Hello,

We supply computing and electronics kits to primary schools. We need a small two-wheeled robot buggy that pupils can program, 2,000 a year.

It must carry and include the Crumble controller that our schools teach with. That is a board 52 x 34.6 x 1.6 mm with micro-USB at its front edge, four ports, two motor outputs and a 4.5 to 5.5 V input. Its 4 mm holes lie in two rows 24 mm apart, at 5.2, 13, 22.2, 29.9, 39.1 and 46.8 mm from that edge. The buggy's supply is 4.5 V from AA alkaline cells.

Pupils should be able to follow a line of 20 mm black tape, sense light, make sounds, show coloured lights, read buttons, and add a plug-on sensor or their own circuits with crocodile clips. The buggy must also carry a 10 mm felt pen (30 g payload). When it turns on the spot, the pen's mark should stay under 5 mm across. We may add wheel counting later, so please make the wheels ready for it.

It has to fit a storage tray space of 140 x 130 x 55 mm and weigh no more than 250 g with cells. We want at least 0.25 m/s on a flat floor with fresh cells, and a climb of 1 in 10. Floors have hair and grit on them. Children will press cells home with 20 N at a corner and catch the power switch with 10 N. A clip across the supply, or cells put in backwards, must do no damage.

We can pay about £35 each, controller included. You are a circuit-board assembler who has small parts moulded, so please keep to small single-impression moulds without slides, and to bench assembly with hand tools and an arbor press.

Regards,
Purchasing, classroom robotics

**Design reasoning**

## What the classroom asks of it

Three needs shape the layout. The pen must stand where the buggy turns. The controller has to stay reachable for clips and USB. The whole must fit 140 x 130 x 55 mm.

For the drive I take the limits: 250 g plus 30 g on a 1 in 10 ramp. That needs 0.28 x 9.81 x 0.1 = 0.27 N, and I add 0.14 N for rolling (5 % of the weight). The hard loads come from hands: 20 N on a battery corner and 10 N under the switch.

## Turning about the pen

Two wheels driven equally fast in opposite directions turn the buggy about the middle of their axle, so the pen goes there. A driven front wheel that steers through 90° could do it too, but it needs a steering pivot as well as two motors. Four driven wheels can, but they scrub and need two more motors.

The third support is a 12 mm steel ball, 80 mm ahead of the axle. A swivelling wheel would swing round at each reversal and push the nose aside.

The pen passes two 11 mm holes, one above the other. With a 10 mm pen and 15.2 mm between the guides' outer faces, the tip can stand 0.5 + 15.9 x 1/15.2 = 1.5 mm off centre. That draws a ring about 3 mm across, before the width of the pen's line and any difference between the motors.

## The circuit board as chassis

A board is needed for the lights, sensors and buttons anyway. A moulded chassis under it would add a mould of about 115 x 94 mm and another assembly step. At 2,000 a year and £35 that money is better saved, so the 1.6 mm FR4 main board carries everything.

It is strong enough. With 20 N on the battery's front corner, 64.5 mm ahead of the axle, the castor and the foot beside it take 20 x 64.5/80 = 16 N. At the front pillars, 40 mm behind the castor, that gives 645 N mm. The board there is 94 mm wide less two 3.4 mm holes, or 37 mm³ of section modulus, so the stress is about 17 MPa. A rear corner puts 12 N of the 20 on one wheel, about 13 N with the buggy's own weight. At the rear pillars, 40 mm inside the tyre's middle, the 39 mm strip between the wheels, taken alone, then sees 520 N mm over 15 mm³, or 35 MPa. The battery's own board, loaded 24.5 mm ahead of the front pillars, sees 490 N mm over 17 mm³, or 29 MPa. FR4 bears several times that.

The board narrows to 75 mm between the tyres and leaves 1.5 mm to each. Ending there, it would leave the outer 4.5 mm of each gearbox open to hair from below. So a ledge 14.8 mm wide runs on under each gearbox into the hollow hub, with 1.4 mm to spare. Small ears at the nose have holes for the light sensors, which aren't in the model yet.

## Where three cells can go

Three alkaline cells in series give the 4.5 V. Four fresh ones would exceed the controller's 5.5 V. A flat holder for three is 58 x 48.6 x 16.4 mm.

It doesn't fit under the main board, which is 15.9 mm above the floor. Laid between the controller and the motors it makes the buggy too long: 5 mm of nose, 52 of controller, 49 of holder, 14 to clear the motor brackets and 22 of wheel come to 142 mm. Behind the axle it would take weight off the castor. So it goes on a second board above, which also forms the upper pen guide.

Four 12 mm pillars hold this deck 5.5 mm above the controller's screw heads. The corner load pushes the nearest pillar with 20 x (1/4 + 38/54 + 15.7/32) = 29 N and pulls the opposite one with 19 N. The pillars are soldered to the deck, and M3 screws hold them from below. Two of them also carry the supply, which saves a cable and plug.

A front corner of the battery lies about 5 mm outside the line from castor to wheel, so 20 N there tips the buggy. A foot on each side stops that: a 12 mm nylon spacer, screwed under the board 35 mm beside the castor. It hangs 3.9 mm above the floor and meets it at a lean of about 7°. It stands 30 mm outside that line, and the lean moves the load to about 11 mm outside it, so the foot takes about 20 x 11/30 = 7 N.

## Wheels and motors

The wheels are 45 mm across. The ramp needs 0.41 N x 22.5 mm = 9.2 N mm, or 0.0046 N m a wheel. The 12 x 10 mm gear motor, wound for 6 V and run at 4.5 V, gives 0.015 N m running and 0.045 N m at stall. It turns at 150 rpm free, which is 2.5 x 0.141 = 0.35 m/s; on the ramp it keeps about 135 rpm. A common 70 mm long plastic gear motor costs less, but a pair covers some 2,500 mm² of board against under 600 mm² for these.

The motors lie end to end on the board with 30 mm between their tags for the pen. Each gearbox reaches into its hollow wheel, so the tyre's middle is only 6.3 mm outside the gearbox front and the gearbox's own bushes carry the wheel. A moulded hood with two M2 screws holds each motor and keeps hair off the gears from above and from the sides. The board closes them from below.

The hub presses onto the D-shaped shaft. Three small crush ribs take up the mould's tolerance, and the flat carries the torque. Twelve teeth on the inner rim are ready for a reflective counter, one for each 11.8 mm of travel.

## Four ports, more than four jobs

Port A reads the left line sensor. Jumpers choose the rest: B is buzzer or button, C is accessory, light sensors or right line sensor, D is lights or second button. This needs no extra processor.

The line sensors are 38.6 mm apart and straddle the tape, with 6 mm from its edge to each sensor's body. They hang 8.9 mm above the floor, within their 15 mm range. Eight clip pads have notched edges so that clips don't slide off.

Two stalled motors (0.6 A), the lights (0.3 A), sensors and buzzer stay within 1.2 A. A 1.5 A resettable fuse, a transistor against reversed cells and a current-limiting load switch are to protect the supply; like the lights, they have still to be drawn on the boards. The slide switch only drives the load switch's input.

## Four small moulds

Bracket and hub are ABS and the castor cup is acetal, which slides well on steel. At 2,000 to 4,000 pieces a year a single-impression mould suits each, and printing would cost too much bench time. All three draw along one axis. The bracket is open below, the hub parts at a ridge under the tyre, and blades through the cup's flange form its barbs. No slides are needed.

The tyre is natural rubber, pressed around a loose core. Its bead stretches from 25.6 to 38 mm, or 48 %, to come off.

Controller, motors, holder, pillars, feet, switches and sensors are bought.

## Leads, assembly and service

The only loose wires are two short leads from each motor to a plug under the deck. The motors face opposite ways, so the board feeds the left one in reverse.

Both boards are soldered first. Each wheel is pressed on before its motor is mounted, with an anvil behind the shaft's inner end, because the press may need up to about 120 N (an estimate, to be tested) and the gears must not take it. The drives slide in from the side, because their hubs reach round the board's ledges. Castor, feet and controller follow, then the deck with its four screws from below. Cells change from above. To replace the controller, the deck comes off first, as it covers the rear 22 mm.

## Check against the brief

- Size: met, 123 x 115 x 48 mm over nose, tyres and cells.
- Mass: about 200 g with cells against 250 g, estimated; to be weighed.
- Controller fit: met, with ten of its twelve holes used as screw contacts.
- Supply: three cells give 4.5 V nominal, but that is the bottom of the controller's range, and they sag below it under load. So the board needs a step-up converter, or the controller's maker must confirm a lower limit. How long it runs as the cells fade is to be tested.
- Speed and ramp: met by calculation, 0.35 m/s free and a third of the running torque on the ramp. The required 0.25 m/s needs only 3.4 V at the motors.
- Pen: it fits, but a mark under 5 mm isn't shown. The guides take 3.1 mm, and each 1 % between the wheel speeds adds 0.5 mm. That leaves too little for unmatched motors and the pen's line, so each buggy's program must trim the speeds. The motors' match is then to be tested, since nothing measures wheel speed yet.
- Line, light, sound, lights, buttons, clips and add-on: all planned, but not all at once. The lights and light sensors must be placed before release. The right line sensor, the light sensors and the accessory take turns at one port, and the lights and the buzzer each share one with a button.
- Wheel counting: met for the wheels, which have their teeth. A sensor would still need a place on the board and a port.
- 20 N on the battery corner: the boards carry it; the pillars' solder joints, and the gearbox bushes and motor brackets under 13 N at a wheel, are to be tested. Pressed at a front corner, the buggy leans about 7° until the foot on that side stops it.
- 10 N under the switch: prying about its inner edge puts about 10 N on each of its two soldered frame legs, or 17 N if the finger catches the lever's tip; to be tested.
- Short circuit and reversed cells: to be tested on the first boards.
- Hair and grit: partly met. Hood and board cover each gearbox, except for the slot round the hub's boss, which opens into the hollow wheel. The castor cup clears the floor by only 2.3 mm. Whether grit or hair stops the castor is to be tested.
- Moulds and assembly: met, with four single-impression moulds, no slides, and an arbor press only for the hubs.
- Price: not costed, so £35 isn't shown; parts, moulds and bench time must be added up before release. The board as chassis, pillars as conductors, four small moulds and stock motors serve it.

design.py (build123d, millimetres) builds the pieces and their assembly, and ends with product, the parts list, where each made piece names the folder of its shop programs. Its other words: bodies: what moves as one, the first standing still; joins: how the copies of a body hold; joints: a tree, each at 0 in the pose drawn; flexible: thin and springy; rolls: how it runs on the floor; cables: drawn only; order: each copy with the way it comes from, and how far; show: about six seconds of the product at work; along: threaded on before the wire is fixed; yearly: how many are made in a year; spec: the ratings, loads, sizes and flows of such a product; drives: what moves each axis; tools: tool points with their payload; tolerances: datums, sizes and fits that matter, by piece. Part 1 of 2:

FILE: design.py
"""A two-wheeled classroom buggy whose chassis is its circuit board. The nose points to -x; the origin lies under the middle of the axle."""
import math

from build123d import *


UP = (Align.CENTER, Align.CENTER, Align.MIN)
DOWN = (Align.CENTER, Align.CENTER, Align.MAX)
SIDES = (-1, 1)  # left, right
BOARD = 1.6  # FR4, all three boards
DRAFT = 1
M2_CLEAR = 2.2
M3_CLEAR = 3.4
SOLDER_NUT = (4.35, 1.5)  # M2, for the castor and the battery holder
SOLDER_NUT_PILOT = (2.8, 1.4)
SOLDER_NUT_HOLE = 3

# N20 gear motor
MOTOR_W = 12
MOTOR_H = 10
GEARBOX_L = 9
GEARBOX_PLATE = 1.5
GEARBOX_SCREWS = 9  # two M1.6 threads in the front plate
CAN_L = 15
END_CAP_L = 1.5
END_CAP_KEY = (2, 0.6, 2)  # lies in a notch in one flat of the can: width, depth, length
TAG_X = 4
TAG_L = 3
SHAFT_D = 3
SHAFT_FLAT = 2.5
SHAFT_L = 10
SHAFT_ROUND = 1  # from the gearbox to the shoulder of the flat
SHAFT_LEAD = 0.3  # chamfer at its tip
GEARBOX_Y = 42
MOTOR_TURNS = (180, 0)  # the left motor lies on its other flat
WHEEL_TURN = -90  # of the shaft's flat

# Tyre
WHEEL_D = 45
WHEEL_Y = 48.3
TYRE_W = 18.5
TYRE_CROWN = 2  # drop of the tread from its middle to the side walls
TYRE_SHOULDER = 3
TYRE_WALL = 2.8  # of the sides
TYRE_HOLLOW_D = 38  # a bead stretches by less than half to come off the mould's core
TYRE_HOLLOW_R = 2
TYRE_MOUTH_D = 28.6
BEAD_D = 25.6
BEAD_H = 2
BEAD_GAP = 10  # between the two beads
GROOVES = 19
GROOVE_W = 2.5
GROOVE_SWING = 1.2
GROOVE_DEPTHS = (0.9, 1.5)  # inner and outer half of the tread

# Hub, measured from the wheel's middle plane
RIM_D = BEAD_D + 0.7  # the tyre is stretched on
RIM_BORE = 22.6
RIM_HALF = 6.4
HUB_FACE = 5.7
HUB_WEB = 1.6
HUB_RIDGE_D = 29  # ring and ribs between the beads
HUB_RIB = 1.2
HUB_SPOKES = 6
HUB_SPOKE_H = 3
HUB_BOSS_D = 6
HUB_PRESS = 0.1  # the D bore is so much tighter than the N20 shaft at its crush ribs; the flat carries the torque
HUB_BORE_BAND = 0.05  # plus or minus
HUB_CRUSH_RIBS = 3  # half round; they and the flat are evenly spaced
HUB_CRUSH_R = 0.2
HUB_RELIEF_D = SHAFT_D - HUB_PRESS + 2 * HUB_CRUSH_R  # between the ribs
HUB_LEAD = 0.3
HUB_TEETH = 12
HUB_TOOTH_H = 2
HUB_TOOTH_GAP = 2.4

# Motor bracket, measured from the gearbox's front
BRACKET_W = 14.8
BRACKET_ROOF = 1.5
BRACKET_BACK = 16.5
BRACKET_END = 1.3  # wall in front of the gearbox
BRACKET_PLAY = 0.1
BRACKET_SLOT = 7  # passes the hub's boss
BRACKET_KEY = (7, 0.9, 0.7)  # rib behind the gearbox's front plate
BRACKET_KEY_STAYS = 2.6  # length of the three ribs that back it
EAR_X = 10
EAR_Y = 11
EAR_D = 8
EAR_H = 4.6
EAR_BLEND = 1  # into the hood
EAR_FLOOR = 1.8
EAR_MOUTH_D = 5.2
EAR_MOUTH_H = 1
NUT_POCKET = 4.15  # across flats, for ISO 4032 M2

# Heights over the floor
AXLE = WHEEL_D / 2
TOP = AXLE - MOTOR_H / 2
UNDER = TOP - BOARD

# Main board
MAIN_HALF = 47
NOSE_X = -100.8
NOSE_R = 70
FEELER_X = -91.7
FEELER_W = 6
FEELER_HOLE = 1.5
ARCH_X = -25
ARCH_Y = 37.5
LEDGE_Y = GEARBOX_Y + BRACKET_PLAY + BRACKET_END  # a ledge closes each gearbox from below, out to its bracket's front
TAIL_X = 14.3
CORNER_R = 3
ROUTER_R = 1
USB_NOTCH_W = 14.6  # clears a micro-USB plug
USB_NOTCH_X = -95.5
PEN_D = 11
CLIP_XS = (-73.3, -65.6, -54.7, -47)
CLIP_Y = 42
CLIP_HOLE = 4
CLIP_NOTCH = (6.4, 4.2, 1.4)  # mouth, bottom, depth
CLIP_PAD = 6.1
CLIP_MARGIN = 0.55  # from a pad to its notch
WIRE_HOLE = 1
WIRE_PAD = 2
WIRE_OFFSET = (1.3, 3.4)  # from a clip hole to the wire hole of its pad
ACCESSORY_HOLES = {"VCC": (-82.4, 27.5), "GND": (-82.4, -27.5), "ACCY": (-89, -25)}
ACCESSORY_HOLE = 2.8

# Redfern Crumble controller, on threaded posts that also connect it
CRUMBLE_FRONT = -96
CRUMBLE_L = 52
CRUMBLE_W = 34.6
CRUMBLE_XS = (-90.8, -83, -73.8, -66.1, -56.9, -49.2)  # the last two, for the motors
CRUMBLE_Y = 12
CRUMBLE_PADS = {-1: ("VCC", "GND", "A", "B", "ML+", "ML-"), 1: ("VCC", "GND", "D", "C", "MR+", "MR-")}
CRUMBLE_SPARE = ((0, 1), (1, -1))  # pad and side that take no screw
CRUMBLE_CHIPS = (  # middle, body, span of the leads, pitch, leads in front and behind
    ((-76.5, 1.1), (3.9, 8.7, 1.6), 6, 1.27, (7, 7)),  # processor
    ((-83.5, -4), (1.3, 2.9, 1), 2.6, 1.9, (2, 1)),  # transistor
    ((-55, 0), (4.4, 5, 1), 6.4, 0.65, (8, 8)),  # motor bridge
)
CRUMBLE_SMALL_PARTS = {  # length, width, height: places
    (3.2, 1.6, 0.8): [(-88.2, -4.8)],
    (2, 1.25, 1): [(-84.2, -1)],
    (1.6, 0.8, 0.5): [(-87.5, 5.1), (-87.5, 3.1), (-83, 5.1), (-83, 2.2), (-76.7, -4.8), (-72.2, -4.8), (-70.7, 4.5), (-68.5, -2.5), (-68.5, -4.8), (-65.5, 4.5)],
}
END_CAP = 0.35  # of a small part
CRUMBLE_LAMP = (0.8, 1.6, 0.6)
CRUMBLE_LAMP_AT = (-94.1, 6)  # one on each side of the socket
CRUMBLE_VIA = 0.5
CRUMBLE_VIAS = ((-88.6, -0.7), (-87.3, -0.7), (-85.4, 2.3), (-82.8, -6.3), (-81.5, -6.3), (-79.2, -4.7), (-74.3, -4.3),
                (-71.4, 0), (-71.4, -2.7), (-67.8, 3.6), (-67.1, 1.6), (-66, -2.3), (-66, -4.9), (-66, -6.3))
USB_MOUTH = (6.9, 1.85)  # micro-USB B
USB_WALL = 0.3
USB_L = 5.6
USB_X = CRUMBLE_FRONT - 0.6
POST_D = 5.6
POST_H = 2.5
POST_PILOT = (4.1, 1.4)
POST_HOLE = 4.2
POSTS = [(x, s * CRUMBLE_Y) for s in SIDES for k, x in enumerate(CRUMBLE_XS) if (k, s) not in CRUMBLE_SPARE]

# Battery deck, on four pillars that are soldered under it and screwed to the main board
DECK_X = -37
DECK_L = 58
PEN_RING_D = 16
PILLAR_XS = (-40, -13)
PILLAR_Y = 8
PILLAR_H = 12
PILLAR_D = 6
PILLAR_PILOT = (4.2, 1.4)
PILLAR_HOLE = 4.4
PILLAR_WASHERS = ((7, 0.5), (5.6, 0.8))  # plain and spring washer, captive on the screw: diameter, thickness
PILLARS = [(x, s * PILLAR_Y) for x in PILLAR_XS for s in SIDES]
SUPPLY_PILLARS = (PILLARS[0], PILLARS[-1])  # plus at the front left, minus at the rear right; the other two carry no current
DECK_Z = TOP + PILLAR_H
HOLDER_Z = DECK_Z + BOARD

# Holder for three AA cells (IEC LR6)
CELL_D = 14.3
CELL_L = 50.3
CELL_PITCH = 15.7
CELL_Z = 9.7
HOLDER_L = 58
HOLDER_W = 48.6
HOLDER_H = 16.4
HOLDER_END = 1.5
HOLDER_CORNER = 6
TROUGH_D = 14.7
LIP_ANGLE = 45  # the side walls curl over the outer cells so far
LIP_GAP = 2
LIP_CORNER = 2
FINGER_L = 17
FINGER_Z = 7.5
DIVIDER = (1, 8, 15)  # gusset between two cells: thickness, length, height
CELL_CLIP = 2.9  # the gussets' feet snap over the middle cell: height over its axis
EYELET_D = 5
EYELET_SHANK = 3
EYELET_HEAD = 0.8
STRIP = 0.4
SPRING_WIRE = 0.6
SPRING_DS = (9, 6)
SPRING_TURNS = 4
SPRING_PRESS = 0.3
DECK_SCREW_HEAD = 4.5  # ISO 10642 M2
DECK_SCREW_Z = CELL_Z - TROUGH_D / 2 - 0.3  # the heads lie below the cells
DECK_SCREW_Y = 15
DECK_SCREWS = [(DECK_X, s * DECK_SCREW_Y) for s in SIDES]  # they only fix the holder, and touch no net
HOLDER_PIN = 0.8
HOLDER_PIN_HOLE = 1.2
PLUS_ENDS = ((-1, -1), (1, 0), (-1, 1))  # wall and row of each cell's plus pole
HOLDER_INSIDE = HOLDER_L / 2 - HOLDER_END
HOLDER_PINS = [(DECK_X + s * (HOLDER_INSIDE - STRIP / 2), s * CELL_PITCH) for s in SIDES]  # plus, minus

# Ball castor under the nose
CASTOR_X = -80
CASTOR_SCREWS = 21
BALL_D = 12
BALL_PLAY = 0.2
CUP_WALL = (2.1, 1.4)  # at the root and at the mouth
CUP_FLANGE = 2.4
CUP_FLANGE_D = 19.5
CUP_ROOT = 0.5  # fillet at the wall and the seat
CUP_LUG_W = 7
CUP_SEAT_D = 3
CUP_FINGER_W = 4.5
CUP_FINGER = (2.8, 1.9)  # its back, from the ball's room, at the root and at the mouth
CUP_BARB = 0.45
CUP_LEAD = 0.9
CUP_SLIT = 1.8
CUP_WINDOW = 1.2  # inside each barb
CUP_MIDDLE = BALL_D / 2 - UNDER
CUP_ROOM = BALL_D / 2 + BALL_PLAY
CUP_THROAT = BALL_D / 2 - CUP_BARB
CUP_LIP = CUP_MIDDLE - math.sqrt(CUP_ROOM ** 2 - CUP_THROAT ** 2)
CASTOR_HOLES = [(CASTOR_X + s * CASTOR_SCREWS / 2, 0) for s in SIDES]
BRACKET_HOLES = [(t * EAR_X, s * (GEARBOX_Y - EAR_Y)) for s in SIDES for t in SIDES]

# Feet beside the castor, which keep the buggy from tipping
FOOT_Y = 35
FOOT_L = 12
FOOT_W = 5.5  # across flats
FEET = [(CASTOR_X, s * FOOT_Y) for s in SIDES]  # their screws touch no net

# Parts on the main board
VOLTS = 4.5
MOTOR_OHMS = 15
LEDS = 8  # on an arc about the nose's centre
LED_R = 67.5
LED_FIRST = 9.5
LED_STEP = 8.6
PITCH = 2.54
PIN = 0.64
PIN_HOLE = 1
HEADERS = {"left": (-67.2, -29.2, 5), "right": (-68.1, 29.2, 2)}  # middle and columns
JUMPERS = (("left", 0), ("left", 3), ("right", 0))  # port C to the accessory, B to the buzzer, D to the LEDs
JUMPER_BODY = (2.4, 5, 6)
JUMPER_H = 13.5
JUMPER_BLADE = 1
BUTTONS = [(11, -18.2, 90), (-34.3, 41, 0)]
BUTTON_W = 6
BUTTON_BODY_H = 3.5
BUTTON_D = 3.5
BUTTON_H = 7
BUTTON_LEGS = (8, 4.5)
BUTTON_TRAVEL = 0.25
SWITCH_AT = (9.4, 10.3)
SWITCH_BODY = (4.5, 8.6, 4.4)
SWITCH_LEVER = (3, 2, 1.5)
SWITCH_TRAVEL = 2
SWITCH_PITCH = 2
SWITCH_PIN_HOLE = 0.9
SWITCH_LEGS = 8.2  # the steel frame's two legs are soldered through the board and take the finger's force
SWITCH_LEG_HOLE = 1.5
SWITCH_PINS = [(SWITCH_AT[0], SWITCH_AT[1] + k * SWITCH_PITCH) for k in (-1, 0, 1)]
SWITCH_LEG_HOLES = [(SWITCH_AT[0], SWITCH_AT[1] + s * SWITCH_LEGS / 2) for s in SIDES]
BUZZER_AT = (-30.3, -31.7)
BUZZER_D = 12
BUZZER_H = 7.5
BUZZER_PINS = 7.6
SEAL_D = 11.2
SEAL_TAB = (5.4, 6.8)  # width, reach of its middle
SEAL_TURN = -12
SENSOR_AT = (-85, 19.3)  # Vishay TCRT5000, range 15 mm; both hang the same way round, 8.9 mm over the floor
SENSOR_BODY = (10.2, 5.8, 7)
SENSOR_LENS_D = 3
SENSOR_PEGS = 5.3
SENSOR_PEG_D = 1.5
SENSOR_PEG_HOLE = 1.6
SENSOR_KEY = (4.65, -2.45)  # a third, thin peg, so that it fits one way only
SENSOR_LEGS = (5.5, 2.54)
SENSOR_PINS = [(u * SENSOR_LEGS[0] / 2, v * SENSOR_LEGS[1] / 2) for u, v in ((1, 1), (1, -1), (-1, -1), (-1, 1))]  # cathode, anode, collector, emitter
SENSORS = [(SENSOR_AT[0], s * SENSOR_AT[1]) for s in SIDES]
SOCKET_AT = (-23, 15.2)  # JST PH motor sockets under the deck
SOCKET_BODY = (7.6, 5.9, 4.8)
SOCKET_BACK = 1.35  # behind the pins
SOCKET_PITCH = 2
SOCKET_HOLE = 0.8
PLUG_BODY = (6.8, 4.6, 3.4)
PLUG_IN = 4.8
LEAD_D = 0.9
PLUG_X = SOCKET_AT[0] + SOCKET_BODY[0] - SOCKET_BACK - PLUG_IN
PLUG_Z = TOP + SOCKET_BODY[2] / 2


def header_pins(name):
    x, y, columns = HEADERS[name]
    return [(x + (k - (columns - 1) / 2) * PITCH, y + s * PITCH / 2) for k in range(columns) for s in SIDES]


def wire_hole(k, x, y):
    """The small hole of the k-th clip pad of a row: inboard, and toward the other pad of its pair."""
    return x + (-1) ** k * WIRE_OFFSET[0], y - math.copysign(WIRE_OFFSET[1], y)


def clip_notches(xs, edge):
    """A notch in both long edges at each clip pad keeps a crocodile clip from sliding off."""
    mouth, bottom, depth = CLIP_NOTCH
    with BuildSketch(mode=Mode.PRIVATE) as notches:
        with Locations(*[(x, edge) for x in xs]):
            Polygon((-mouth / 2, 0), (-bottom / 2, -depth), (bottom / 2, -depth), (mouth / 2, 0), align=None)
        mirror(about=Plane.XZ)
    return notches.sketch


def clip_holes(xs, y):
    with BuildSketch(mode=Mode.PRIVATE) as holes:
        with Locations(*[(x, s * y) for x in xs for s in SIDES]):
            Circle(CLIP_HOLE / 2)
        with Locations(*[wire_hole(k, x, s * y) for k, x in enumerate(xs) for s in SIDES]):
            Circle(WIRE_HOLE / 2)
    return holes.sketch


def corners(sketch, *places):
    """The vertices of a sketch at these places and at their mirror images."""
    return [v for v in sketch.vertices() if any(math.hypot(v.X - x, abs(v.Y) - y) < 0.01 for x, y in places)]


def notch_corners(xs, edge):
    return [(x + s * CLIP_NOTCH[1] / 2, edge - CLIP_NOTCH[2]) for x in xs for s in SIDES]


def nose_x(y):
    return NOSE_X + NOSE_R - math.sqrt(NOSE_R ** 2 - y ** 2)


def make_main_board():
    root, notch = MAIN_HALF - FEELER_W, USB_NOTCH_W / 2
    with BuildPart() as board:
        with BuildSketch() as outline:
            with BuildLine():
                Polyline((USB_NOTCH_X, 0), (USB_NOTCH_X, notch), (nose_x(notch), notch))
                RadiusArc((nose_x(notch), notch), (nose_x(root), root), NOSE_R)
                Line((nose_x(root), root), (FEELER_X, root))
                ThreePointArc((FEELER_X, root), (FEELER_X - FEELER_W / 2, root + FEELER_W / 2), (FEELER_X, MAIN_HALF))
                Polyline((FEELER_X, MAIN_HALF), (ARCH_X, MAIN_HALF), (ARCH_X, ARCH_Y), (TAIL_X, ARCH_Y), (TAIL_X, 0))
                mirror(about=Plane.XZ)
            make_face()
            Rectangle(BRACKET_W, 2 * LEDGE_Y)  # ledges under the gearboxes
            add(clip_notches(CLIP_XS, MAIN_HALF), mode=Mode.SUBTRACT)
            fillet(corners(outline, (ARCH_X, MAIN_HALF), (TAIL_X, ARCH_Y)), CORNER_R)
            fillet(corners(outline, (ARCH_X, ARCH_Y), (USB_NOTCH_X, notch), (nose_x(notch), notch), *notch_corners(CLIP_XS, MAIN_HALF),
                           *[(s * BRACKET_W / 2, y) for s in SIDES for y in (ARCH_Y, LEDGE_Y)]), ROUTER_R)
            fillet(corners(outline, (nose_x(root), root)), ROUTER_R / 2)
            add(clip_holes(CLIP_XS, CLIP_Y), mode=Mode.SUBTRACT)
            for d, places in (
                (PEN_D, [(0, 0)]),
                (FEELER_HOLE, [(FEELER_X, s * (MAIN_HALF - FEELER_W / 2)) for s in SIDES]),
                (ACCESSORY_HOLE, list(ACCESSORY_HOLES.values())),
                (POST_HOLE, POSTS),
                (M3_CLEAR, PILLARS + FEET),
                (M2_CLEAR, BRACKET_HOLES),
                (SOLDER_NUT_HOLE, CASTOR_HOLES),
                (PIN_HOLE, header_pins("left") + header_pins("right") + [(BUZZER_AT[0], BUZZER_AT[1] + s * BUZZER_PINS / 2) for s in SIDES]),
                (SENSOR_PEG_HOLE, [(x, y + t * SENSOR_PEGS / 2) for x, y in SENSORS for t in SIDES]),
                (PIN_HOLE, [(x + u, y + v) for x, y in SENSORS for u, v in (*SENSOR_PINS, SENSOR_KEY)]),
                (SWITCH_PIN_HOLE, SWITCH_PINS),
                (SWITCH_LEG_HOLE, SWITCH_LEG_HOLES),
                (SOCKET_HOLE, [(SOCKET_AT[0], s * SOCKET_AT[1] + t * SOCKET_PITCH / 2) for s in SIDES for t in SIDES]),
            ):
                with Locations(*places):
                    Circle(d / 2, mode=Mode.SUBTRACT)
        extrude(amount=BOARD)
    return board.part


def crumble_pad_outlines():
    reach = CRUMBLE_W / 2 - CLIP_NOTCH[2] - CLIP_MARGIN - CRUMBLE_Y
    with BuildSketch(mode=Mode.PRIVATE) as pads:
        with Locations(*[(x, CRUMBLE_Y) for x in CRUMBLE_XS]):
            Circle(CLIP_PAD / 2)
            Rectangle(CLIP_PAD, reach, align=(Align.CENTER, Align.MIN))
        with Locations(*[wire_hole(k, x, CRUMBLE_Y) for k, x in enumerate(CRUMBLE_XS)]):
            Circle(WIRE_PAD / 2)
        mirror(about=Plane.XZ)
    return pads.sketch


def make_crumble_board():
    with BuildPart() as board:
        with BuildSketch() as outline:
            with Locations((CRUMBLE_FRONT + CRUMBLE_L / 2, 0)):
                RectangleRounded(CRUMBLE_L, CRUMBLE_W, ROUTER_R * 1.5)
            add(clip_notches(CRUMBLE_XS, CRUMBLE_W / 2), mode=Mode.SUBTRACT)
            fillet(corners(outline, *notch_corners(CRUMBLE_XS, CRUMBLE_W / 2)), ROUTER_R)
            add(crumble_pad_outlines(), mode=Mode.SUBTRACT)
            with Locations(*CRUMBLE_VIAS):
                Circle(CRUMBLE_VIA / 2, mode=Mode.SUBTRACT)
        extrude(amount=BOARD)
    return board.part


def make_crumble_pads():
    with BuildPart() as pads:
        with BuildSketch():
            add(crumble_pad_outlines())
            add(clip_holes(CRUMBLE_XS, CRUMBLE_Y), mode=Mode.SUBTRACT)
        extrude(amount=BOARD)
    return pads.part


def make_crumble_chips():
    with BuildPart() as chips:
        for at, body, *_ in CRUMBLE_CHIPS:
            with Locations(at):
                Box(*body, align=UP)
        for (long, wide, high), places in CRUMBLE_SMALL_PARTS.items():
            with Locations(*places):
                Box(long - 2 * END_CAP, wide, high, align=UP)
    return chips.part


def make_crumble_leads():
    with BuildPart() as leads:
        for (x, y), (wide, _, high), span, pitch, counts in CRUMBLE_CHIPS:
            for s, count in zip(SIDES, counts):
                with Locations((x + s * (span + wide) / 4, y)):
                    with GridLocations(0, pitch, 1, count):
                        Box((span - wide) / 2, min(0.4, pitch / 2), high / 2, align=UP)
        for (long, wide, high), places in CRUMBLE_SMALL_PARTS.items():
            with Locations(*places):
                with GridLocations(long - END_CAP, 0, 2, 1):
                    Box(END_CAP, wide, high, align=UP)
    return leads.part


def make_crumble_lamps():
    with BuildPart() as lamps:
        with Locations(*[(CRUMBLE_LAMP_AT[0], s * CRUMBLE_LAMP_AT[1]) for s in SIDES]):
            Box(*CRUMBLE_LAMP, align=UP)
    return lamps.part


def make_crumble_socket():
    """Micro-USB B; its mouth opens to -x."""
    wide, high = USB_MOUTH
    with BuildPart() as socket:
        for grow, deep, mode in ((USB_WALL, USB_L, Mode.ADD), (0, USB_L - 1.6, Mode.SUBTRACT)):
            with BuildSketch(Plane.YZ.offset(USB_X)) as section:
                with Locations((0, USB_WALL + high / 2)):
                    Rectangle(wide + 2 * grow, high + 2 * grow)
                chamfer(section.vertices().group_by(Axis.Y)[0], 0.75 + grow / 2)
            extrude(amount=deep, mode=mode)
        with Locations((USB_X + USB_L / 2, 0, USB_WALL + 0.65 * high)):
            Box(USB_L - 1, 5, 0.6)  # tongue
        with Locations((USB_X + USB_L / 2, 0, high + USB_WALL)):
            with GridLocations(3, 4.6, 2, 2):
                Box(1, 0.8, USB_WALL, align=UP, mode=Mode.SUBTRACT)  # windows for the plug's latches and the insert's tabs
    return socket.part


def make_battery_board():
    back = DECK_X + DECK_L / 2
    with BuildPart() as board:
        with BuildSketch() as outline:
            with Locations((DECK_X, 0)):
                RectangleRounded(DECK_L, HOLDER_W, ROUTER_R)
            with Locations((back, 0)):
                SlotCenterToCenter(-2 * back, PEN_RING_D)  # tongue that guides the pen
            fillet(corners(outline, (back, PEN_RING_D / 2)), ROUTER_R)
            for d, places in ((PEN_D, [(0, 0)]), (PILLAR_HOLE, PILLARS), (SOLDER_NUT_HOLE, DECK_SCREWS), (HOLDER_PIN_HOLE, HOLDER_PINS)):
                with Locations(*places):
                    Circle(d / 2, mode=Mode.SUBTRACT)
        extrude(amount=BOARD)
    return board.part


def crowned(radius, half, shoulder, bore):
    """Half section of a ring about z with a crowned face and round shoulders; x is the radius."""
    edge = radius - TYRE_CROWN * (2 * half / TYRE_W) ** 2
    with BuildSketch(mode=Mode.PRIVATE) as section:
        with BuildLine():
            Polyline((edge, half), (bore, half), (bore, -half), (edge, -half))
            ThreePointArc((edge, -half), (radius, 0), (edge, half))
        make_face()
        fillet(corners(section, (edge, half)), shoulder)
    return section.sketch


def tyre_hollow():
    """Half section of the room inside the tyre: under the tread, between the beads and in their bore."""
    with BuildSketch(mode=Mode.PRIVATE) as section:
        with Locations((BEAD_D / 2 + BEAD_H, 0)):
            Rectangle((TYRE_HOLLOW_D - BEAD_D) / 2 - BEAD_H, TYRE_W - 2 * TYRE_WALL, align=(Align.MIN, Align.CENTER))
        fillet(section.vertices().group_by(Axis.X)[-1], TYRE_HOLLOW_R)
        Rectangle(BEAD_D / 2 + BEAD_H, BEAD_GAP, align=(Align.MIN, Align.CENTER))
        Rectangle(BEAD_D / 2, 2 * RIM_HALF, align=(Align.MIN, Align.CENTER))
    return section.sketch


def tyre_section():
    half, bead = TYRE_W / 2, BEAD_D / 2
    with BuildSketch(mode=Mode.PRIVATE) as section:
        add(crowned(AXLE, half, TYRE_SHOULDER, bead))
        add(tyre_hollow(), mode=Mode.SUBTRACT)
        for s in SIDES:
            Polygon(*[(bead, s * RIM_HALF), (TYRE_MOUTH_D / 2, s * half), (bead, s * half)][::s], align=None, mode=Mode.SUBTRACT)
    return section.sketch


def tread_groove():
    """One S-shaped groove across the tread; its floor steps down at the parting line."""
    reach = TYRE_W / 2 + 0.5
    with BuildPart(mode=Mode.PRIVATE) as groove:
        with BuildSketch(Plane.YZ.offset(AXLE + 1)):
            with BuildLine():
                for s in SIDES:
                    for t in SIDES:
                        ThreePointArc((s * GROOVE_W / 2, 0), (s * GROOVE_W / 2 + t * GROOVE_SWING, t * reach / 2), (s * GROOVE_W / 2, t * reach))
                    Line((-GROOVE_W / 2, s * reach), (GROOVE_W / 2, s * reach))
            make_face()
        extrude(amount=-2 * TYRE_WALL)
        with BuildSketch(Plane.XZ.rotated((0, 0, 180))):
            for s, depth in zip(SIDES, GROOVE_DEPTHS):
                add(split(crowned(AXLE - depth, reach + 0.1, TYRE_SHOULDER / 2, BEAD_D / 2), Plane.ZX, Keep.TOP if s > 0 else Keep.BOTTOM, mode=Mode.PRIVATE))
        revolve(axis=Axis.Z, mode=Mode.SUBTRACT)
    return groove.part


def make_tyre():
    groove = tread_groove()
    with BuildPart() as tyre:
        with BuildSketch(Plane.XZ.rotated((0, 0, 180))):
            add(tyre_section())
        revolve(axis=Axis.Z)
        with PolarLocations(0, GROOVES):
            add(groove, mode=Mode.SUBTRACT)
    return tyre.part


def hub_bore(d):
    """A D section for the N20 shaft, 3 x 2.5; its flat lies toward +y."""
    with BuildSketch(mode=Mode.PRIVATE) as section:
        Circle(d / 2)
        with Locations((0, SHAFT_FLAT - HUB_PRESS / 2)):
            Rectangle(2 * SHAFT_D, SHAFT_D, mode=Mode.SUBTRACT)
    return section.sketch


def make_hub():
    lean = math.tan(math.radians(DRAFT * 0.7))
    rim, bore, boss, ridge = RIM_D / 2, RIM_BORE / 2, HUB_BOSS_D / 2, HUB_RIDGE_D / 2
    tips, web, mouth = -RIM_HALF - HUB_TOOTH_H, HUB_FACE - HUB_WEB, GEARBOX_Y + SHAFT_ROUND - WHEEL_Y
    with BuildPart() as hub:
        with BuildSketch(Plane.XZ) as section:
            Polygon((0, mouth), (boss, mouth), (boss + lean * (web - mouth), web), (bore - lean * (web - tips), web), (bore, tips), (rim + lean * tips, tips),
                    (rim, -HUB_RIB / 2), (ridge, -HUB_RIB / 2), (ridge, HUB_RIB / 2), (rim, HUB_RIB / 2), (rim - lean * RIM_HALF, RIM_HALF - 0.4),
                    (rim - 0.5, RIM_HALF), (bore + 0.3, RIM_HALF), (bore - 0.2, HUB_FACE), (0, HUB_FACE), align=None)
            fillet([v for v in section.vertices() if abs(v.Y - web) < 0.01], 0.5)
        revolve(axis=Axis.Z)
        with BuildSketch():  # ribs that keep the tyre's beads apart
            with PolarLocations((rim + ridge) / 2 - 0.4, HUB_TEETH, 180 / HUB_TEETH):
                Rectangle(ridge - rim + 0.6, HUB_RIB)
        extrude(amount=BEAD_GAP / 2, both=True, taper=DRAFT)
        with BuildSketch(Plane.XY.offset(web + 0.1)):  # spokes
            with PolarLocations((bore + boss) / 2, HUB_SPOKES):
                Rectangle(bore - boss + 1, HUB_RIB)
        extrude(amount=-HUB_SPOKE_H, taper=DRAFT)
        with BuildSketch(Plane.XY.offset(tips)):  # gaps between the encoder teeth
            with PolarLocations((rim + bore) / 2, HUB_TEETH):
                Rectangle(2 * (rim - bore), HUB_TOOTH_GAP)
        extrude(amount=HUB_TOOTH_H, taper=3 * DRAFT, mode=Mode.SUBTRACT)
        with BuildSketch(Plane.XY.offset(mouth)):
            add(hub_bore(SHAFT_D - HUB_PRESS))
        extrude(amount=HUB_FACE - mouth, mode=Mode.SUBTRACT)
        end = hub.faces().filter_by(Plane.XY).filter_by_position(Axis.Z, mouth - 0.01, mouth + 0.01).sort_by(SortBy.AREA)[-1]
        chamfer(end.inner_wires()[0].edges(), HUB_LEAD)
        with BuildSketch(Plane.XY.offset(mouth)):  # the relief leaves crush ribs along the shaft, and ends behind the outer face
            add(hub_bore(HUB_RELIEF_D))
            with PolarLocations(HUB_RELIEF_D / 2, HUB_CRUSH_RIBS + 1, 90):
                Circle(HUB_CRUSH_R, mode=Mode.SUBTRACT)
        extrude(amount=web - mouth, mode=Mode.SUBTRACT)
    return hub.part


def bracket_hood():
    """The bracket's outside, without its ears."""
    front = BRACKET_END + BRACKET_PLAY
    with BuildPart(mode=Mode.PRIVATE) as hood:
        with BuildSketch():
            with Locations((0, (BRACKET_BACK - front) / 2)):
                Rectangle(BRACKET_W, BRACKET_BACK + front)
        extrude(amount=MOTOR_H + BRACKET_ROOF, taper=DRAFT * 0.6)
        fillet(hood.edges().filter_by(Axis.Y).group_by(Axis.Z)[-1], 0.8)
    return hood.part


def make_motor_bracket():
    hood = bracket_hood()
    inside = MOTOR_W + 2 * BRACKET_PLAY
    with BuildPart() as bracket:
        with BuildSketch():
            with Locations((0, EAR_Y)):
                SlotCenterToCenter(2 * EAR_X, EAR_D)
        extrude(amount=EAR_H, taper=DRAFT)
        fillet(bracket.edges().group_by(Axis.Z)[-1], 0.4)
        ears = bracket.part
        add(hood)
        fillet([edge for edge in new_edges(ears, hood, combined=bracket.part) if edge.center().Z > 0.1], EAR_BLEND)
        with BuildSketch():  # N20 motor, 12 x 10, shut in between the board and the roof
            with Locations((0, BRACKET_BACK - 2 * BRACKET_PLAY)):
                Rectangle(inside + 2 * BRACKET_PLAY, 2 * BRACKET_BACK)
        extrude(amount=MOTOR_H, taper=DRAFT * 0.6, mode=Mode.SUBTRACT)
        with BuildSketch(Plane.XZ.offset(-1)):
            Polygon((BRACKET_SLOT / 2 + 0.2, 0), (BRACKET_SLOT / 2, MOTOR_H / 2 + BRACKET_SLOT / 2), (-BRACKET_SLOT / 2, MOTOR_H / 2 + BRACKET_SLOT / 2), (-BRACKET_SLOT / 2 - 0.2, 0), align=None)
        extrude(amount=3 * BRACKET_END, mode=Mode.SUBTRACT)
        with BuildSketch(Plane.XY.offset(MOTOR_H)):
            with Locations((0, GEARBOX_PLATE + BRACKET_PLAY)):
                Rectangle(*BRACKET_KEY[:2], align=(Align.CENTER, Align.MIN))
                with GridLocations((BRACKET_KEY[0] - BRACKET_KEY[1]) / 2, 0, 3, 1):
                    Rectangle(BRACKET_KEY[1], BRACKET_KEY_STAYS, align=(Align.CENTER, Align.MIN))
        extrude(amount=-BRACKET_KEY[2], taper=3 * DRAFT)
        with BuildSketch(Plane.XY.offset(EAR_H + EAR_BLEND)):
            with GridLocations(2 * EAR_X, 0, 2, 1):
                with Locations((0, EAR_Y)):
                    Circle(EAR_MOUTH_D / 2)
        extrude(amount=-EAR_MOUTH_H - EAR_BLEND, taper=3 * DRAFT, mode=Mode.SUBTRACT)
        with BuildSketch(Plane.XY.offset(EAR_FLOOR)):
            with Locations(*[(s * EAR_X, EAR_Y) for s in SIDES]):
                RegularPolygon(NUT_POCKET / 2, 6, major_radius=False, rotation=30)
        extrude(amount=EAR_H - EAR_FLOOR, mode=Mode.SUBTRACT)
        with Locations(*[(s * EAR_X, EAR_Y, 0) for s in SIDES]):
            Cylinder(M2_CLEAR / 2, EAR_H, align=UP, mode=Mode.SUBTRACT)
    return bracket.part


def cup_windows():
    """The room inside each finger, open through the flange so that its barb can be moulded."""
    inner = CUP_THROAT - CUP_WINDOW
    with BuildPart(mode=Mode.PRIVATE) as windows:
        with BuildSketch(Plane.YZ):
            Polygon((CUP_ROOM + 0.1, CUP_LIP + 1.5), (CUP_ROOM + 0.3, 0), (inner - 0.4, 0), (inner, CUP_LIP), (CUP_THROAT, CUP_LIP), align=None)
            mirror(about=Plane.YZ)
        extrude(amount=CUP_FINGER_W, both=True)
        with BuildSketch():
            Rectangle(CUP_FINGER_W + CUP_SLIT / 2, CUP_FLANGE_D)
        extrude(amount=-UNDER, taper=DRAFT, mode=Mode.INTERSECT)
    return windows.part


def make_castor_cup():
    """Hangs from z = 0. The ball runs on a dished seat; two stiff walls take its knocks, and two fingers between them keep it in."""
    windows = cup_windows()
    mouth, seat = CUP_LIP - CUP_LEAD, CUP_SEAT_D / 2
    with BuildPart() as cup:
        with BuildSketch():
            SlotCenterToCenter(CASTOR_SCREWS, CUP_LUG_W)
            Circle(CUP_FLANGE_D / 2)
            with GridLocations(CASTOR_SCREWS, 0, 2, 1):
                Circle(M2_CLEAR / 2, mode=Mode.SUBTRACT)
        extrude(amount=-CUP_FLANGE)
        with Locations((0, 0, -CUP_FLANGE)):
            Cone(seat - 0.1, seat, CUP_FLANGE, align=DOWN)
        with Locations((0, 0, CUP_MIDDLE - BALL_PLAY)):
            Sphere(CUP_ROOM, mode=Mode.SUBTRACT)
        with BuildSketch(Plane.XZ):
            Polygon((CUP_ROOM - 0.15, -CUP_FLANGE), (CUP_ROOM + 0.08, mouth), (CUP_ROOM + CUP_WALL[1], mouth), (CUP_ROOM + CUP_WALL[0], -CUP_FLANGE), align=None)
        revolve(axis=Axis.Z)
        roots = cup.edges().filter_by(GeomType.CIRCLE).filter_by_position(Axis.Z, -CUP_FLANGE - 0.01, 0.01 - CUP_FLANGE)
        fillet([edge for edge in roots if abs(edge.radius - seat) < 0.01 or abs(edge.radius - CUP_ROOM + 0.15) < 0.01], CUP_ROOT)
        with BuildSketch(Plane.YZ):  # fingers and their barbs, with a lead-in
            Polygon((CUP_THROAT, CUP_MIDDLE), (CUP_THROAT, CUP_LIP), (CUP_THROAT + CUP_BARB / 2, mouth), (CUP_ROOM + CUP_FINGER[1], mouth),
                    (CUP_ROOM + CUP_FINGER[0], -CUP_FLANGE), (CUP_ROOM + 0.4, -CUP_FLANGE), (CUP_ROOM + 0.4, CUP_MIDDLE), align=None)
            mirror(about=Plane.YZ)
        extrude(amount=(CUP_FINGER_W + CUP_SLIT) / 2, both=True)
        with BuildSketch(Plane.XY.offset(mouth)):
            with GridLocations(CUP_FINGER_W + CUP_SLIT, 2 * CUP_ROOM + 1, 2, 2):
                Rectangle(CUP_SLIT, CUP_ROOM + 1)
        extrude(amount=-mouth - CUP_FLANGE, taper=DRAFT, mode=Mode.SUBTRACT)
        add(windows, mode=Mode.SUBTRACT)
    return cup.part


def make_castor_ball():
    with BuildPart() as ball:
        Sphere(BALL_D / 2)
    return ball.part


def make_foot():
    """Hangs from z = 0."""
    with BuildPart() as foot:
        with BuildSketch():
            RegularPolygon(FOOT_W / 2, 6, major_radius=False)
            Circle(1.5, mode=Mode.SUBTRACT)
        extrude(amount=-FOOT_L)
    return foot.part


def can_section():
    with BuildSketch(mode=Mode.PRIVATE) as section:
        Circle(MOTOR_W / 2)
        Rectangle(MOTOR_W + 1, MOTOR_H, mode=Mode.INTERSECT)
    return section.sketch


def end_cap_key():
    with BuildPart(mode=Mode.PRIVATE) as key:
        with Locations((0, (MOTOR_H - END_CAP_KEY[1]) / 2, END_CAP_L - GEARBOX_L - CAN_L)):
            Box(*END_CAP_KEY, align=UP)
    return key.part


def make_gear_motor():
    """N20: the gearbox's front on z = 0, the can below it."""
    with BuildPart() as motor:
        Box(MOTOR_W, MOTOR_H, GEARBOX_PLATE, align=DOWN)
        with Locations((0, 0, -GEARBOX_L)):
            Box(MOTOR_W, MOTOR_H, 1, align=UP)
        with Locations(*[(s * (MOTOR_W / 2 - 1.1), s * (1.1 - MOTOR_H / 2), -0.5) for s in SIDES]):
            Cylinder(1, GEARBOX_L - 1, align=DOWN)  # posts between the plates
        with Locations((-1.8, -1.8, 0.8 - GEARBOX_L)):
            Cylinder(2.9, 3.2, align=UP)  # middle gears
        Cylinder(2, 0.8, align=UP)  # bronze output bush
        Cylinder(SHAFT_D / 2 + 0.03, 4, mode=Mode.SUBTRACT)
        with GridLocations(GEARBOX_SCREWS, 0, 2, 1):
            Cylinder(0.8, 4, mode=Mode.SUBTRACT)
        with BuildSketch(Plane.XY.offset(-GEARBOX_L)):
            add(can_section())
        extrude(amount=END_CAP_L - CAN_L)
        add(end_cap_key(), mode=Mode.SUBTRACT)
    return motor.part


def make_motor_end_cap():
    end = -GEARBOX_L - CAN_L
    with BuildPart() as cap:
        with BuildSketch(Plane.XY.offset(end)):
            add(can_section())
        extrude(amount=END_CAP_L)
        add(end_cap_key())
        with Locations((0, 0, end)):
            Cylinder(2.5, 1, align=DOWN)  # rear bush
            with GridLocations(2 * TAG_X, 0, 2, 1):
                Box(0.4, 1.8, TAG_L, align=DOWN)  # brush tags
    return cap.part


def make_motor_shaft():
    with BuildPart() as shaft:
        with Locations((0, 0, -GEARBOX_L / 2)):
            Cylinder(SHAFT_D / 2, SHAFT_L + GEARBOX_L / 2, align=UP)
        chamfer(shaft.edges().group_by(Axis.Z)[-1], SHAFT_LEAD)
        with Locations((0, SHAFT_FLAT, SHAFT_ROUND)):
            Box(SHAFT_D, SHAFT_D, SHAFT_L, align=UP, mode=Mode.SUBTRACT)
        with BuildSketch(Plane.XY.offset(-GEARBOX_L / 2)):  # last gear
            Circle(3.3)
            with PolarLocations(3.5, 22):
                Rectangle(0.9, 0.5)
        extrude(amount=2.8)
    return shaft.part


def make_holder_tray():
    """The cells lie along x."""
    side, lip = HOLDER_W / 2 - CELL_PITCH, math.radians(LIP_ANGLE)
    with BuildPart() as tray:
        with BuildSketch(Plane.YZ):  # floor, troughs and curled side walls
            Rectangle(HOLDER_W, CELL_Z, align=(Align.CENTER, Align.MIN))
            for s in SIDES:
                with BuildLine():
                    curl = CenterArc((s * CELL_PITCH, CELL_Z), side, 90 - s * 90, s * LIP_ANGLE)
                    Polyline(curl @ 1, (s * CELL_PITCH, CELL_Z), curl @ 0)
                make_face()
            with Locations(*[(k * CELL_PITCH, CELL_Z) for k in (-1, 0, 1)]):
                Circle(TROUGH_D / 2, mode=Mode.SUBTRACT)
        extrude(amount=HOLDER_INSIDE, both=True)
        brim = CELL_Z + side * math.sin(lip)
        with BuildSketch(Plane.XZ) as cuts:  # room for fingers, and a slit that lets the side walls spring
            with Locations((0, FINGER_Z)):
                Rectangle(FINGER_L, HOLDER_H, align=(Align.CENTER, Align.MIN))
            with Locations((LIP_GAP / 2 - HOLDER_INSIDE, FINGER_Z)):
                Rectangle(LIP_GAP, HOLDER_H, align=(Align.CENTER, Align.MIN))
            with Locations((0, brim + 0.1)):
                Rectangle(2 * HOLDER_INSIDE, HOLDER_H, align=(Align.CENTER, Align.MIN))
            fillet(corners(cuts, *[(x, brim + 0.1) for x in (LIP_GAP - HOLDER_INSIDE, -FINGER_L / 2, FINGER_L / 2)]), LIP_CORNER)
            fillet(corners(cuts, *[(s * FINGER_L / 2, FINGER_Z) for s in SIDES]), LIP_CORNER / 2)
        extrude(amount=HOLDER_W, both=True, mode=Mode.SUBTRACT)
        for s in SIDES:
            with BuildSketch(Plane.YZ.offset(s * HOLDER_INSIDE)) as wall:
                Rectangle(HOLDER_W, HOLDER_H, align=(Align.CENTER, Align.MIN))
                fillet(wall.vertices().group_by(Axis.Y)[-1], HOLDER_CORNER)
            extrude(amount=s * HOLDER_END)
            with BuildSketch(Plane.YZ.offset(s * HOLDER_INSIDE)):
                with Locations((0, FINGER_Z)):
                    Rectangle(CELL_PITCH + DIVIDER[0], CELL_Z + CELL_CLIP - FINGER_Z, align=(Align.CENTER, Align.MIN))
                with Locations((0, CELL_Z)):
                    Circle(TROUGH_D / 2, mode=Mode.SUBTRACT)
            extrude(amount=-s * DIVIDER[1])
            for t in SIDES:
                with BuildSketch(Plane.XZ.offset(t * CELL_PITCH / 2)):
                    Polygon(*[(s * HOLDER_INSIDE, CELL_Z + CELL_CLIP), (s * HOLDER_INSIDE, DIVIDER[2]), (s * (HOLDER_INSIDE - DIVIDER[1]), CELL_Z + CELL_CLIP)][::s], align=None)
                extrude(amount=DIVIDER[0] / 2, both=True)
            with BuildSketch(Plane.YZ.offset(s * HOLDER_L / 2)):  # beds of the eyelets and the link
                with Locations((-s * CELL_PITCH / 2, CELL_Z)):
                    Rectangle(CELL_PITCH, EYELET_SHANK + 0.4)
                with Locations(*[(k * CELL_PITCH, CELL_Z) for k in (-1, 0, 1)]):
                    Circle(EYELET_D / 2 + 1)
            extrude(amount=-s * 1.5 * STRIP, mode=Mode.SUBTRACT)
        with BuildSketch(Plane.YZ):
            with Locations(*[(k * CELL_PITCH, CELL_Z) for k in (-1, 0, 1)]):
                Circle(EYELET_SHANK / 2)
        extrude(amount=HOLDER_L, both=True, mode=Mode.SUBTRACT)
        with Locations(*[(x - DECK_X, y, 0) for x, y in HOLDER_PINS]):
            Box(STRIP, 2 * HOLDER_PIN, CELL_Z, align=UP, mode=Mode.SUBTRACT)
        with Locations(*[(x - DECK_X, y, DECK_SCREW_Z) for x, y in DECK_SCREWS]):  # ISO 10642 M2, sunk below the cells
            CounterSinkHole(M2_CLEAR / 2, DECK_SCREW_HEAD / 2, counter_sink_angle=90)
            Cylinder(DECK_SCREW_HEAD / 2, 3, align=UP, mode=Mode.SUBTRACT)
    return tray.part


def eyelet():
    """Set through an end wall whose inner face is x = 0; the cell's side is -x."""
    bed = HOLDER_END - 1.5 * STRIP
    with BuildPart(mode=Mode.PRIVATE) as rivet:
        with BuildSketch():
            Polygon((-EYELET_HEAD, 0), (0, 0), (0, 0.9), (bed + STRIP, 0.9), (bed + STRIP, EYELET_D / 2), (bed, EYELET_D / 2), (bed, EYELET_SHANK / 2), (0, EYELET_SHANK / 2),
                    (0, EYELET_D / 2), (-STRIP, EYELET_D / 2), (-EYELET_HEAD, EYELET_SHANK / 2), align=None)
        revolve(axis=Axis.X)
    return rivet.part


def make_holder_link():
    rivet = eyelet()
    with BuildPart() as link:
        with Locations((0, 0, 0), (0, -CELL_PITCH, 0)):
            add(rivet)
        with Locations((HOLDER_END - STRIP, -CELL_PITCH / 2, 0)):
            Box(STRIP, CELL_PITCH - EYELET_SHANK, EYELET_SHANK / 2)
    return link.part


def make_holder_terminal():
    rivet = eyelet()
    with BuildPart() as terminal:
        add(rivet)
        with Locations((-STRIP / 2, 0, 0)):
            Box(STRIP, 2 * HOLDER_PIN, CELL_Z, align=DOWN)
            Box(STRIP, HOLDER_PIN, CELL_Z + BOARD + 1, align=DOWN)
    return terminal.part


def make_holder_spring():
    """Conical contact spring along z, from the end wall to a little way into the cell's base."""
    length = 2 * HOLDER_INSIDE - EYELET_HEAD - CELL_L + SPRING_PRESS - SPRING_WIRE
    cone = math.degrees(math.atan((SPRING_DS[1] - SPRING_DS[0]) / 2 / length))
    with BuildPart() as spring:
        with BuildLine():
            coil = Helix(length / SPRING_TURNS, length, SPRING_DS[0] / 2, center=(0, 0, SPRING_WIRE / 2), cone_angle=cone)
        with BuildSketch(Plane(coil @ 0, z_dir=coil % 0)):
            Circle(SPRING_WIRE / 2)
        sweep(path=coil, is_frenet=True)
        with Locations((SPRING_DS[0] / 4 + EYELET_D / 4, 0, SPRING_WIRE / 2)):  # its tail reaches the edge of the eyelet's rim
            Box((SPRING_DS[0] - EYELET_D) / 2 + 0.1, SPRING_WIRE * 0.7, SPRING_WIRE * 0.7)
    return spring.part


def make_cell():
    with BuildPart() as cell:
        Cylinder(CELL_D / 2, CELL_L - 1.2, align=UP)
        fillet(cell.edges().filter_by(GeomType.CIRCLE), 0.5)
        Cylinder(2.55, CELL_L, align=UP)
    return cell.part


def solder_nut(thread, body, pilot):
    with BuildPart() as nut:
        Cylinder(body[0] / 2, body[1], align=UP)
        Cylinder(pilot[0] / 2, pilot[1], align=DOWN)
        Cylinder(thread / 2, 2 * body[1], mode=Mode.SUBTRACT)
    return nut.part


def make_post():
    return solder_nut(3, (POST_D, POST_H), POST_PILOT)


def make_castor_nut():
    return solder_nut(2, SOLDER_NUT, SOLDER_NUT_PILOT)


def make_deck_nut():
    return solder_nut(2, SOLDER_NUT, SOLDER_NUT_PILOT)


def make_pillar():
    return solder_nut(3, (PILLAR_D, PILLAR_H), PILLAR_PILOT)


def pan_screw(d, length, head_d, head_h):
    """ISO 7045, with a cross recess."""
    with BuildPart() as screw:
        with BuildSketch(Plane.XZ):
            with BuildLine():
                Polyline((0, head_h), (0, -length), (0.38 * d, -length), (d / 2, 0.12 * d - length), (d / 2, 0), (head_d / 2, 0), (head_d / 2, 0.45 * head_h))
                ThreePointArc((head_d / 2, 0.45 * head_h), (0.4 * head_d, 0.8 * head_h), (0.25 * head_d, head_h))
                Line((0.25 * head_d, head_h), (0, head_h))
            make_face()
        revolve(axis=Axis.Z)
        for plane in (Plane.XZ, Plane.YZ):
            with BuildSketch(plane):
                Polygon((0.52 * d, head_h), (-0.52 * d, head_h), (-0.15 * d, 0.25 * head_h), (0.15 * d, 0.25 * head_h), align=None)
            extrude(amount=0.11 * d, both=True, mode=Mode.SUBTRACT)
    return screw.part


def make_crumble_screw():
    return pan_screw(3, 5, 5.6, 2.4)


def make_pillar_screw():
    """M3 x 8; its plain washer bears on z = 0, and its spring washer is pressed flat."""
    plain, spring = PILLAR_WASHERS
    with BuildPart() as screw:
        Cylinder(plain[0] / 2, plain[1], align=UP)
        with Locations((0, 0, plain[1])):
            Cylinder(spring[0] / 2, spring[1], align=UP)
        with Locations((0, 0, plain[1] + spring[1])):
            add(pan_screw(3, 8, 5.6, 2.4))
    return screw.part


def make_small_screw():
    return pan_screw(2, 6, 4, 1.6)


def make_deck_screw():
    """ISO 10642 M2 x 6; the head's top lies on z = 0."""
    with BuildPart() as screw:
        Cylinder(1, 6, align=DOWN)
        chamfer(screw.edges().group_by(Axis.Z)[0], 0.2)
        Cone(1, DECK_SCREW_HEAD / 2, DECK_SCREW_HEAD / 2 - 1, align=DOWN)
        with BuildSketch():
            RegularPolygon(0.65, 6, major_radius=False)
        extrude(amount=-0.8, mode=Mode.SUBTRACT)
    return screw.part


def make_nut():
    """ISO 4032 M2."""
    with BuildPart() as nut:
        Cylinder(2.35, 1.6, align=UP)
        chamfer(nut.edges().filter_by(GeomType.CIRCLE), 0.3)
        with BuildSketch():
            RegularPolygon(2, 6, major_radius=False, rotation=30)
        extrude(amount=1.6, mode=Mode.INTERSECT)
        Cylinder(1, 1.6, align=UP, mode=Mode.SUBTRACT)
    return nut.part


def header_pin_rows(columns):
    with BuildPart() as pins:
        with Locations((0, 0, -3)):
            with GridLocations(PITCH, PITCH, columns, 2):
                Box(PIN, PIN, 3 + PITCH + 6, align=UP)
    return pins.part


def header_bar(columns):
    with BuildPart() as bar:
        with BuildSketch():
            Rectangle(columns * PITCH, 2 * PITCH)
            with GridLocations(PITCH, 2 * PITCH, columns + 1, 2):
                Rectangle(PITCH / 4, PITCH / 4, rotation=45, mode=Mode.SUBTRACT)  # where the strip snaps
            with GridLocations(PITCH, PITCH, columns, 2):
                Rectangle(PIN, PIN, mode=Mode.SUBTRACT)
        extrude(amount=PITCH)
    return bar.part


def make_long_header_bar():
    return header_bar(HEADERS["left"][2])


def make_long_header_pins():
    return header_pin_rows(HEADERS["left"][2])


def make_short_header_bar():
    return header_bar(HEADERS["right"][2])


def make_short_header_pins():
    return header_pin_rows(HEADERS["right"][2])


def make_jumper():
    thick, wide, high = JUMPER_BODY
    with BuildPart() as jumper:
        with BuildSketch(Plane.XZ):
            Polygon((-thick / 2, 0), (thick / 2, 0), (thick / 2, high + 0.6), (JUMPER_BLADE / 2, high + 2.5), (JUMPER_BLADE / 2, JUMPER_H),
                    (-JUMPER_BLADE / 2, JUMPER_H), (-JUMPER_BLADE / 2, high + 2.5), (-thick / 2, high + 0.6), align=None)
        extrude(amount=wide / 2, both=True)
        fillet(jumper.edges().filter_by(Axis.X).group_by(Axis.Z)[-1], 0.6)
        with GridLocations(0, PITCH, 1, 2):
            Box(PIN - 0.04, PIN - 0.04, high + 0.2, align=UP, mode=Mode.SUBTRACT)
        with Locations((0, 0, high - 0.5)):
            Box(thick, 0.9, 1, mode=Mode.SUBTRACT)  # window at the contact's bridge
    return jumper.part


def make_button_base():
    with BuildPart() as base:
        Box(BUTTON_W, BUTTON_W, BUTTON_BODY_H - 0.4, align=UP)
        with GridLocations(BUTTON_LEGS[1], BUTTON_LEGS[1], 2, 2):
            Cylinder(0.5, BUTTON_BODY_H + 0.3, align=UP)  # pegs that rivet the cover on
        with Locations((0, 0, BUTTON_BODY_H)):
            Cylinder(BUTTON_D / 2 + 0.1, 2 * (0.8 + BUTTON_TRAVEL), mode=Mode.SUBTRACT)
    return base.part


def make_button_cover():
    with BuildPart() as cover:
        with BuildSketch(Plane.XY.offset(BUTTON_BODY_H - 0.4)):
            RectangleRounded(BUTTON_W, BUTTON_W, 0.3)
            Circle(BUTTON_D / 2 + 0.1, mode=Mode.SUBTRACT)
            with GridLocations(BUTTON_LEGS[1], BUTTON_LEGS[1], 2, 2):
                Circle(0.5, mode=Mode.SUBTRACT)
        extrude(amount=0.4)
    return cover.part


def make_button_legs():
    side, span = BUTTON_W / 2, BUTTON_LEGS[0] / 2 + 0.5
    with BuildPart() as legs:
        for s in SIDES:
            with BuildSketch(Plane.XZ.offset(s * BUTTON_LEGS[1] / 2)):
                Polygon((side, 1.3), (side, 1), (side + 0.4, 1), (side + 0.4, 0), (span, 0), (span, 0.3), (side + 0.7, 0.3), (side + 0.7, 1.3), align=None)
                mirror(about=Plane.YZ)
            extrude(amount=0.35, both=True)
    return legs.part


def make_button():
    with BuildPart() as button:
        with Locations((0, 0, BUTTON_H)):
            Cylinder(BUTTON_D / 2, BUTTON_H - BUTTON_BODY_H + 0.8, align=DOWN)
        chamfer(button.edges().group_by(Axis.Z)[-1], 0.2)
    return button.part


def make_switch_body():
    deep, long, high = SWITCH_BODY
    with BuildPart() as body:
        Box(deep, long, high, align=UP)
        fillet(body.edges().filter_by(Axis.X).group_by(Axis.Z)[-1], 0.4)
        with Locations((deep / 2, 0, high / 2)):
            Box(2, SWITCH_LEVER[1] + SWITCH_TRAVEL, SWITCH_LEVER[2] + 0.2, mode=Mode.SUBTRACT)
        with GridLocations(0, SWITCH_PITCH, 1, 3):
            Box(0.4, 0.6, 2 * BOARD, align=DOWN)  # contact pins
        with GridLocations(0, SWITCH_LEGS, 1, 2):
            Box(1.1, 0.3, BOARD + 1.4, align=DOWN)  # frame legs
    return body.part

def make_switch_lever():
    """At ON."""
    out, wide, high = SWITCH_LEVER
    with BuildPart() as lever:
        with Locations((SWITCH_BODY[0] / 2 + (out - 0.95) / 2, -SWITCH_TRAVEL / 2, SWITCH_BODY[2] / 2)):
            Box(out + 0.95, wide, high)
        with Locations((SWITCH_BODY[0] / 2 + out, -SWITCH_TRAVEL / 2, SWITCH_BODY[2] / 2)):
            Cylinder(0.3, high, mode=Mode.SUBTRACT)  # for a fingernail
    return lever.part


def make_buzzer():
    with BuildPart() as buzzer:
        Cylinder(BUZZER_D / 2, BUZZER_H, align=UP)
        fillet(buzzer.edges().group_by(Axis.Z)[-1], 0.4)
        with Locations((0, 0, BUZZER_H)):
            Cylinder(1, 2, align=DOWN, mode=Mode.SUBTRACT)  # sound port
        with GridLocations(0, BUZZER_PINS, 1, 2):
            Cylinder(0.3, BOARD + 1, align=DOWN)
    return buzzer.part


def make_buzzer_seal():
    """The wash seal that the buzzer is sold with, and its pull tab."""
    with BuildPart() as seal:
        with BuildSketch():
            Circle(SEAL_D / 2)
            with Locations((0, -SEAL_TAB[1] / 2)):
                SlotCenterToCenter(SEAL_TAB[1], SEAL_TAB[0], rotation=90)
        extrude(amount=0.15)
    return seal.part


def make_line_sensor():
    """Hangs from z = 0 and looks at the floor."""
    long, wide, high = SENSOR_BODY
    with BuildPart() as sensor:
        Box(long, wide, high - 2, align=DOWN)
        chamfer(sensor.edges().filter_by(Axis.Z).group_by(Axis.X)[0], 1.6)
        Box(1, wide, high, align=DOWN)  # screen between the lenses
        with Locations((0, 0, 2 - high)):
            with GridLocations(SENSOR_LENS_D + 1.4, 0, 2, 1):
                Sphere(SENSOR_LENS_D / 2)
        with GridLocations(0, SENSOR_PEGS, 1, 2):
            Cylinder(SENSOR_PEG_D / 2, BOARD + 0.3, align=UP)
        with Locations(SENSOR_KEY):
            Cylinder(0.4, BOARD, align=UP)
        with Locations(*SENSOR_PINS):
            Box(0.5, 0.5, BOARD + 0.8, align=UP)  # leads, clipped
    return sensor.part


def make_motor_socket():
    """JST PH, two ways, side entry: its pins stand at x = 0 and its mouth opens to +x."""
    long, wide, high = SOCKET_BODY
    with BuildPart() as socket:
        with Locations((long / 2 - SOCKET_BACK, 0, 0)):
            Box(long, wide, high, align=UP)
        with Locations((long - SOCKET_BACK - PLUG_IN / 2, 0, high / 2)):
            Box(PLUG_IN, PLUG_BODY[1] - 0.04, PLUG_BODY[2] - 0.04, mode=Mode.SUBTRACT)
            Box(PLUG_IN, 1.2, high, align=UP, mode=Mode.SUBTRACT)  # keyway
        with GridLocations(0, SOCKET_PITCH, 1, 2):
            Box(0.5, 0.5, BOARD + 1.4, align=DOWN)
    return socket.part


def make_motor_plug():
    """JST PHR-2; its nose lies at x = 0."""
    long, wide, high = PLUG_BODY
    with BuildPart() as plug:
        with Locations((long / 2, 0, 0)):
            Box(long, wide, high)
            Box(long, 1, high / 2 + 0.5, align=UP)  # key
        with Locations((long - 0.4, 0, 0)):
            Box(0.8, wide + 1.2, high + 1.1)  # grip
        with Locations((long, 0, 0)):
            with GridLocations(0, SOCKET_PITCH, 1, 2):
                Box(4, 1.4, 1.6, mode=Mode.SUBTRACT)
    return plug.part


def on_side(s, y, z):
    """A frame on the left (-1) or right (1) whose -y points outward."""
    return Location((0, s * y, z), (0, 0, 90 + s * 90))


def on_axle(s, y, turn=0):
    """A frame on the axle whose z points outward."""
    return on_side(s, y, AXLE) * Rot(90, 0, 0) * Rot(0, 0, turn)


def in_holder(end, row):
    """A frame on the inner face of the holder's front (-1) or rear (1) wall, on a cell's axis, x pointing into the wall."""
    return Location((DECK_X + end * HOLDER_INSIDE, row * CELL_PITCH, HOLDER_Z + CELL_Z), (0, 0, 90 - end * 90))


def jumper_at(name, column):
    return header_pins(name)[2 * column][0], HEADERS[name][1], TOP + PITCH


if __name__ == "__main__":
    motor, end_cap, shaft, bracket, hub, tyre = make_gear_motor(), make_motor_end_cap(), make_motor_shaft(), make_motor_bracket(), make_hub(), make_tyre()
    small_screw, nut, castor_nut, post, crumble_screw = make_small_screw(), make_nut(), make_castor_nut(), make_post(), make_crumble_screw()
    pillar, pillar_screw, deck_screw, deck_nut = make_pillar(), make_pillar_screw(), make_deck_screw(), make_deck_nut()
    link, terminal, spring, cell = make_holder_link(), make_holder_terminal(), make_holder_spring(), make_cell()
    button_base, button_cover, button_legs, button = make_button_base(), make_button_cover(), make_button_legs(), make_button()
    jumper, sensor, socket, plug, foot = make_jumper(), make_line_sensor(), make_motor_socket(), make_motor_plug(), make_foot()
    buttons = [Location((x, y, TOP), (0, 0, turn)) for x, y, turn in BUTTONS]
    assembly = Compound(children=[
        Location((0, 0, UNDER)) * make_main_board(),  # Main board-1
        Location((0, 0, TOP + POST_H)) * make_crumble_board(),  # Crumble board-1
        Location((0, 0, TOP + POST_H)) * make_crumble_pads(),  # Crumble pads-1
        Location((0, 0, TOP + POST_H + BOARD)) * make_crumble_chips(),  # Crumble chips-1
        Location((0, 0, TOP + POST_H + BOARD)) * make_crumble_leads(),  # Crumble leads-1
        Location((0, 0, TOP + POST_H + BOARD)) * make_crumble_lamps(),  # Crumble lamps-1
        Location((0, 0, TOP + POST_H + BOARD)) * make_crumble_socket(),  # Crumble socket-1
        Location((0, 0, DECK_Z)) * make_battery_board(),  # Battery board-1
        *[on_axle(s, GEARBOX_Y, turn) * motor for s, turn in zip(SIDES, MOTOR_TURNS)],  # Gear motor
        *[on_axle(s, GEARBOX_Y, turn) * end_cap for s, turn in zip(SIDES, MOTOR_TURNS)],  # Motor end cap
        *[on_axle(s, GEARBOX_Y, WHEEL_TURN) * shaft for s in SIDES],  # Motor shaft
        *[on_side(s, GEARBOX_Y, TOP) * bracket for s in SIDES],  # Motor bracket
        *[on_axle(s, WHEEL_Y, WHEEL_TURN) * hub for s in SIDES],  # Hub
